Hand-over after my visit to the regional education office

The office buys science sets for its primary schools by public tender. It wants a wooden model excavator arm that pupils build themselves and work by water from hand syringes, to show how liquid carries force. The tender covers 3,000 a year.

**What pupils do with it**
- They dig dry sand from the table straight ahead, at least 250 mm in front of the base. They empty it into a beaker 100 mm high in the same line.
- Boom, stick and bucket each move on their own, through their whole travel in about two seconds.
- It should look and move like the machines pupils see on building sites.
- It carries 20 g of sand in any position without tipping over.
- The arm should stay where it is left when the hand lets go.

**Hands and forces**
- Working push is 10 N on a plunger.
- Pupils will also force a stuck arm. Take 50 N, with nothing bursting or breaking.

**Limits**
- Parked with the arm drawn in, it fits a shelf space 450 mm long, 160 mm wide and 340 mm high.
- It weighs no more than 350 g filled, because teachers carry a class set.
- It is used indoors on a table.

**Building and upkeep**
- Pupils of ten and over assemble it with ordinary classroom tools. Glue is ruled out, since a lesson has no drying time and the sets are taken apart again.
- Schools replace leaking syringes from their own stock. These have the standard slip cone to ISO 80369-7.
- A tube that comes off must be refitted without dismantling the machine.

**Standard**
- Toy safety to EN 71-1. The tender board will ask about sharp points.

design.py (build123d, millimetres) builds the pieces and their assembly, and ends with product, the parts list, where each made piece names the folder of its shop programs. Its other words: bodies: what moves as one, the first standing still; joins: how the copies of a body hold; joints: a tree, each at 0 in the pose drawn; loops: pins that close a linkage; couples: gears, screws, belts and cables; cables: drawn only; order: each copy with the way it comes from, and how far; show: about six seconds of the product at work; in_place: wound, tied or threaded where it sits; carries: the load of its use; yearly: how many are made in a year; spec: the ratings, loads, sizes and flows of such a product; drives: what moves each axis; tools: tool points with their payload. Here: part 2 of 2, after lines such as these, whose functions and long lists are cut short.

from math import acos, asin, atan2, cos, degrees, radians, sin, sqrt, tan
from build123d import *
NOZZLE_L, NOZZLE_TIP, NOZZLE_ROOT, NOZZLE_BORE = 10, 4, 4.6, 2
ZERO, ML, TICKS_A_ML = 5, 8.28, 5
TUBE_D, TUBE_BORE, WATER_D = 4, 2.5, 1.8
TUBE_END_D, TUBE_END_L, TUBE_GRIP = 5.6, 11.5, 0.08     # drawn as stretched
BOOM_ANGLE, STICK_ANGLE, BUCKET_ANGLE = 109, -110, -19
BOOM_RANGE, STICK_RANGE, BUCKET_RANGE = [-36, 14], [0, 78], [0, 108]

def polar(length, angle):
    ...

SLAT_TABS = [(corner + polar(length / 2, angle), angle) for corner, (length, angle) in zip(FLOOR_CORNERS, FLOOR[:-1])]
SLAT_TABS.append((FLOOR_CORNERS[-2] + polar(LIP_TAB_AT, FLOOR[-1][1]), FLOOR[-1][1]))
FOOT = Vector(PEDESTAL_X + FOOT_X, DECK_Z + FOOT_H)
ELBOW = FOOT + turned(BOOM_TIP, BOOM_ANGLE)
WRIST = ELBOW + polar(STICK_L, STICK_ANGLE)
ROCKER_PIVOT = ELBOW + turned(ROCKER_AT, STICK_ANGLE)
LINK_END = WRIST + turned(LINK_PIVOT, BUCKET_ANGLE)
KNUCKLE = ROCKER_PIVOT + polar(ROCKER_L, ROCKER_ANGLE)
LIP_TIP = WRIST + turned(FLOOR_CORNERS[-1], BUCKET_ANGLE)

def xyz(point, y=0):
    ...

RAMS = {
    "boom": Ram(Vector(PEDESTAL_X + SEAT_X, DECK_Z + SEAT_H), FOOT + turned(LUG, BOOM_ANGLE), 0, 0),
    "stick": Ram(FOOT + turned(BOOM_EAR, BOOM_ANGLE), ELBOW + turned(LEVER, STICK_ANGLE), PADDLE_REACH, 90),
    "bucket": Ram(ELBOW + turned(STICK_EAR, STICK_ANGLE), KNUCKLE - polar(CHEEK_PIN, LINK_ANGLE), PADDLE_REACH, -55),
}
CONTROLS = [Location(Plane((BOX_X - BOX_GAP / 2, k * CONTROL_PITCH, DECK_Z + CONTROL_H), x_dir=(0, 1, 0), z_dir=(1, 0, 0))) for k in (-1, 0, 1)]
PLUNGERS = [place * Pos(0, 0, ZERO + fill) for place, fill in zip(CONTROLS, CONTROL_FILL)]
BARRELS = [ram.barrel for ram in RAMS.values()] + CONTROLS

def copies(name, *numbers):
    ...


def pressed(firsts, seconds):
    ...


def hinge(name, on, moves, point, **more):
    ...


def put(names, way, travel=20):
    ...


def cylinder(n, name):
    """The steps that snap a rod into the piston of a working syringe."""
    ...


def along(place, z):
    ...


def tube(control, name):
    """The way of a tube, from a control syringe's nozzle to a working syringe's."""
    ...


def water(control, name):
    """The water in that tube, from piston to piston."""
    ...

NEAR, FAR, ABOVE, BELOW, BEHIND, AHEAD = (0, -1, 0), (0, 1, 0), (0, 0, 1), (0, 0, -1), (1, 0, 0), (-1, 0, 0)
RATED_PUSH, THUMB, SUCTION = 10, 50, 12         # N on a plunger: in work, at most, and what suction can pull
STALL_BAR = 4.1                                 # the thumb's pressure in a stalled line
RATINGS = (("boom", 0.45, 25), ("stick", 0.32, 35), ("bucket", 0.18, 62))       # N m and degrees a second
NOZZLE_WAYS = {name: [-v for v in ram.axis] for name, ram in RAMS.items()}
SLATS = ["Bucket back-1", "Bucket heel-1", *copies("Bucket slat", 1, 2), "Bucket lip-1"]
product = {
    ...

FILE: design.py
    "bodies": {
        "base": ["Deck-1"],
        "boom": [*copies("Boom plate", 1, 2), *copies("Boom spacer", 1, 2, 3, 4), *copies("Boom post", 1, 2), *copies("Post screw", 1, 2, 3, 4),
                 *copies("Short shaft", 1, 2), *copies("Collar", 1, 2, 3, 4)],
        "stick": [*copies("Stick plate", 1, 2), *copies("Stick spacer", 1, 2), "Short shaft-3", *copies("Collar", 5, 6)],
        "bucket": [*copies("Bucket ear", 1, 2), *copies("Bucket side", 1, 2), *SLATS, "Bucket post-1", *copies("Post screw", 5, 6), "Short shaft-4", *copies("Collar", 7, 8)],
        "rocker": [*copies("Rocker", 1, 2), *copies("Rocker washer", 1, 2), "Long shaft-2", *copies("Collar", 9, 10)],
        "link": ["Push link-1", *copies("Link cheek", 1, 2), "Knuckle shaft-1"],
        **{f"{name} barrel": [f"{name.capitalize()} seat-1", f"Barrel-{n}", f"Tube end-{n}"] for n, name in enumerate(RAMS, 1)},
        **{f"{name} rod": [f"Rod-{n}", f"Piston-{n}"] for n, name in enumerate(RAMS, 1)},
        **{f"{name} plunger": [f"Plunger-{n}", f"Piston-{n + 3}"] for n, name in enumerate(RAMS, 1)},
    },
    "joins": [
        *pressed(["Cross rib-1"], copies("Track", 1, 2)),
        *pressed(["Deck-1"], ["Cross rib-1", *copies("Track", 1, 2), *copies("Pedestal cheek", 1, 2), "Front wall-1", "Rear wall-1"]),
        *pressed(copies("Pedestal end", 1, 2), copies("Pedestal cheek", 1, 2)),
        *pressed(["Lid-1", *copies("Ballast rod", 1, 2)], ["Front wall-1", "Rear wall-1"]),
        *pressed(copies("Barrel", 4, 5, 6), ["Front wall-1"]),
        *pressed(copies("Boom spacer", 1, 2, 3, 4), copies("Boom plate", 1, 2)),
        *pressed(copies("Stick spacer", 1, 2), copies("Stick plate", 1, 2)),
        *pressed(SLATS, copies("Bucket side", 1, 2)),
        *pressed(copies("Bucket ear", 1, 2), SLATS[:2]),
        *[[f"Barrel-{n}", f"{name.capitalize()} seat-1", "press"] for n, name in enumerate(RAMS, 1)],
        *[[f"Barrel-{n}", f"Tube end-{n}", "press"] for n in range(1, len(BARRELS) + 1)],
        *pressed(["Long shaft-1"], copies("Sleeve", 1, 2)),
        *pressed(["Long shaft-2"], copies("Collar", 9, 10)),
        *[join for n in (1, 2, 3, 4) for join in pressed([f"Short shaft-{n}"], copies("Collar", 2 * n - 1, 2 * n))],
        *pressed(copies("Link cheek", 1, 2), ["Push link-1"]),
        *[[f"Rod-{n}", f"Piston-{n}", "snap"] for n in (1, 2, 3)],
        *[[f"Tie-{n}", held, "tie"] for n in (1, 2, 3) for held in (f"Barrel-{n + 3}", "Rear wall-1")],
    ],
    "joints": [
        hinge("boom", "base", "boom", FOOT, range=BOOM_RANGE),
        hinge("stick", "boom", "stick", ELBOW, range=STICK_RANGE),
        hinge("bucket", "stick", "bucket", WRIST, range=BUCKET_RANGE),
        # None of the joints below turns all round or moves alone: loops and couples give them their travel from the three above
        hinge("rocker", "stick", "rocker", ROCKER_PIVOT),
        hinge("link", "rocker", "link", KNUCKLE),
        *[hinge(f"{name} seat", parent, f"{name} barrel", ram.pivot) for (name, ram), parent in zip(RAMS.items(), ("base", "boom", "stick"))],
        *[{"name": f"{name} ram", "type": "slide", "on": f"{name} barrel", "moves": f"{name} rod", "at": list(ram.rod.position), "axis": ram.axis}
          for name, ram in RAMS.items()],
        *[{"name": f"{name} control", "type": "slide", "on": "base", "moves": f"{name} plunger", "at": list(place.position), "axis": [1, 0, 0]}
          for name, place in zip(RAMS, PLUNGERS)],
    ],
    "loops": [
        {"between": ["link", "bucket"], "at": xyz(LINK_END), "axis": [0, 1, 0]},
        *[{"between": [f"{name} rod", body], "at": xyz(ram.pin), "axis": [0, 1, 0]} for (name, ram), body in zip(RAMS.items(), ("boom", "stick", "link"))],
    ],
    # Equal bores: the water that a plunger pushes or draws through its tube moves the rod by as much.
    "couples": [{"follows": f"{name} control", "drive": f"{name} ram", "ratio": -1, "cable": True} for name in RAMS],
    # Rated: 10 N in the rod (83 kPa); peak: the 12 N that suction can pull; speed: a stroke in about two seconds.
    # These are means: the levers change with the angle, and at their shortest 10 N gives 0.36, 0.16 and 0.06 N m
    # No motor: a hand works each drive, and a slide clamp on its tube holds it where the load outweighs the friction of its two pistons
    "drives": [{"joint": name, "by": [f"Barrel-{n}", f"Piston-{n}"], "rated": torque, "peak": round(1.2 * torque, 2), "speed": speed}
               for n, (name, torque, speed) in enumerate(RATINGS, 1)],
    "tools": [{"on": "Bucket lip-1", "at": xyz(LIP_TIP), "payload_kg": 0.02}],
    # No electrics. Supply: the user's thumb, and water in three closed lines of clear tube 2.5 x 4, at 0.8 bar in work and 4.1 stalled.
    # The near control syringe works the boom, the middle one the stick, the far one the bucket; their tubes are cut 190, 270 and 410 long.
    # A bought slide clamp rides loose on each tube at the box; it isn't drawn.
    "cables": [
        *[{"d": TUBE_D, "finish": "clear", "through": tube(control, name)} for control, name in enumerate(RAMS)],
        *[{"d": WATER_D, "finish": "clear", "through": water(control, name)} for control, name in enumerate(RAMS)],
    ],
    "order": [
        put("Cross rib-1", ABOVE), put("Track-1", NEAR), put("Track-2", FAR), put("Base screw-1", NEAR), put("Base screw-2", FAR),
        # The boom's syringe gets its seat and its tube on the bench, before the pedestal is closed round them
        {"group": "boom cylinder", "steps": [*cylinder(1, "boom"), put("Boom seat-1", NOZZLE_WAYS["boom"]), put("Tube end-1", NOZZLE_WAYS["boom"])]},
        {"group": "pedestal", "steps": [put("Pedestal cheek-2", ABOVE), put("@boom cylinder", NEAR, 30), put("Pedestal cheek-1", NEAR), put(copies("Pedestal end", 1, 2), ABOVE, 30)]},
        {"group": "box", "steps": [put("Rear wall-1", ABOVE), *[put([f"Barrel-{n + 3}", f"Piston-{n + 3}", f"Plunger-{n}"], BEHIND, 85) for n in (1, 2, 3)],
                                   {"put": copies("Tie", 1, 2, 3), "in_place": "tied"}, put(["Lid-1", "Box floor-1", *copies("Ballast rod", 1, 2)], AHEAD, 75), put("Front wall-1", AHEAD)]},
        {"group": "platform", "steps": [put("Deck-1", ABOVE), put("@pedestal", ABOVE), put("@box", ABOVE),
                                        put(copies("Pedestal screw", 1, 2, 3, 4), BELOW), put(copies("Base screw", 7, 8, 9, 10), BELOW)]},
        put("@platform", ABOVE), put(copies("Base screw", 3, 4, 5, 6), ABOVE),
        {"group": "boom", "steps": [put("Boom plate-2", ABOVE), put([*copies("Boom spacer", 1, 2, 3, 4), *copies("Boom post", 1, 2), "Stick seat-1"], NEAR),
                                    put(copies("Post screw", 2, 4), FAR), put("Boom plate-1", NEAR), put(copies("Post screw", 1, 3), NEAR)]},
        put("@boom", ABOVE, 40), put(["Long shaft-1", "Short shaft-1"], NEAR, 45), put(["Sleeve-1", "Collar-1"], NEAR), put(["Sleeve-2", "Collar-2"], FAR),
        {"group": "stick cylinder", "steps": cylinder(2, "stick")}, put("@stick cylinder", RAMS["stick"].axis),
        {"group": "stick", "steps": [put("Stick plate-2", ABOVE), put([*copies("Stick spacer", 1, 2), "Bucket seat-1"], NEAR), put("Stick plate-1", NEAR)]},
        put("@stick", xyz(polar(1, STICK_ANGLE - 90)), 40), put(copies("Short shaft", 2, 3), NEAR, 40), put(copies("Collar", 3, 5), NEAR), put(copies("Collar", 4, 6), FAR),
        {"group": "bucket cylinder", "steps": cylinder(3, "bucket")}, put("@bucket cylinder", RAMS["bucket"].axis),
        {"group": "link", "steps": [put("Push link-1", ABOVE), put("Link cheek-1", NEAR), put("Link cheek-2", FAR)]},
        {"group": "bucket", "steps": [put("Bucket ear-2", ABOVE), put("@link", NEAR), put("Bucket ear-1", NEAR),
                                      *[put(name, xyz(polar(1, BUCKET_ANGLE + angle + 90))) for name, (point, angle) in zip(SLATS[:2], SLAT_TABS)],
                                      put("Bucket side-2", FAR), *[put(name, NEAR, 50) for name in (*SLATS[2:], "Bucket post-1")], put("Bucket side-1", NEAR),
                                      put("Post screw-5", NEAR), put("Post screw-6", FAR)]},
        put("@bucket", xyz(polar(1, STICK_ANGLE)), 40), put(["Short shaft-4", "Long shaft-2", "Knuckle shaft-1"], NEAR, 45),
        put(["Collar-7", "Rocker washer-1"], NEAR), put(["Collar-8", "Rocker washer-2"], FAR),
        put("Rocker-1", NEAR), put("Rocker-2", FAR), put("Collar-9", NEAR), put("Collar-10", FAR),
        put("Tube end-2", NOZZLE_WAYS["stick"], NOZZLE_L), put("Tube end-3", NOZZLE_WAYS["bucket"], NOZZLE_L), put(copies("Tube end", 4, 5, 6), AHEAD, NOZZLE_L),
    ],
    "show": [
        {"move": {"stick": 45, "bucket": 85}, "seconds": 1.4},
        {"move": {"boom": -20}, "seconds": 0.8},
        {"move": {"boom": -15, "stick": 26, "bucket": 55}, "seconds": 0.6},
        {"move": {"boom": -15, "stick": 12, "bucket": 3}, "seconds": 0.9},
        {"move": {"boom": 10}, "seconds": 1},
        {"move": {"stick": 52, "bucket": 90}, "seconds": 1.4},
        {"move": {"boom": 0, "stick": 0, "bucket": 0}, "seconds": 1.5},
    ],
    "carries": [{"on": ["Bucket slat-1"], "newtons": 0.2}],
    "spec": {
        "grams": 249,
        "size": [410, None, 290],
        "loads": [
            *[{"in": f"Barrel-{n}", "bar": STALL_BAR} for n in range(1, len(BARRELS) + 1)],
            *[{"joint": name, "newton_metres": round(torque * THUMB / RATED_PUSH, 2)} for name, torque, speed in RATINGS],      # a thumb's full force on a stalled axis
            {"on": "Barrel-5", "newtons": THUMB, "way": list(AHEAD)},       # a plunger pushed home
            {"on": "Barrel-5", "newtons": THUMB, "way": list(BEHIND)},      # and pulled against the bead
            *[{"on": f"Barrel-{n}", "newtons": SUCTION, "way": way} for n, name in enumerate(RAMS, 1) for way in (RAMS[name].axis, NOZZLE_WAYS[name])],
        ],
        "flows": [{"of": "water", "bar": STALL_BAR, "in": along(place, ZERO), "out": along(place, 1 - TUBE_END_L), "bore": WATER_D, "open": {"stick": 40, "bucket": 60} if place in CONTROLS else {}}
                  for place in BARRELS],
    },
}
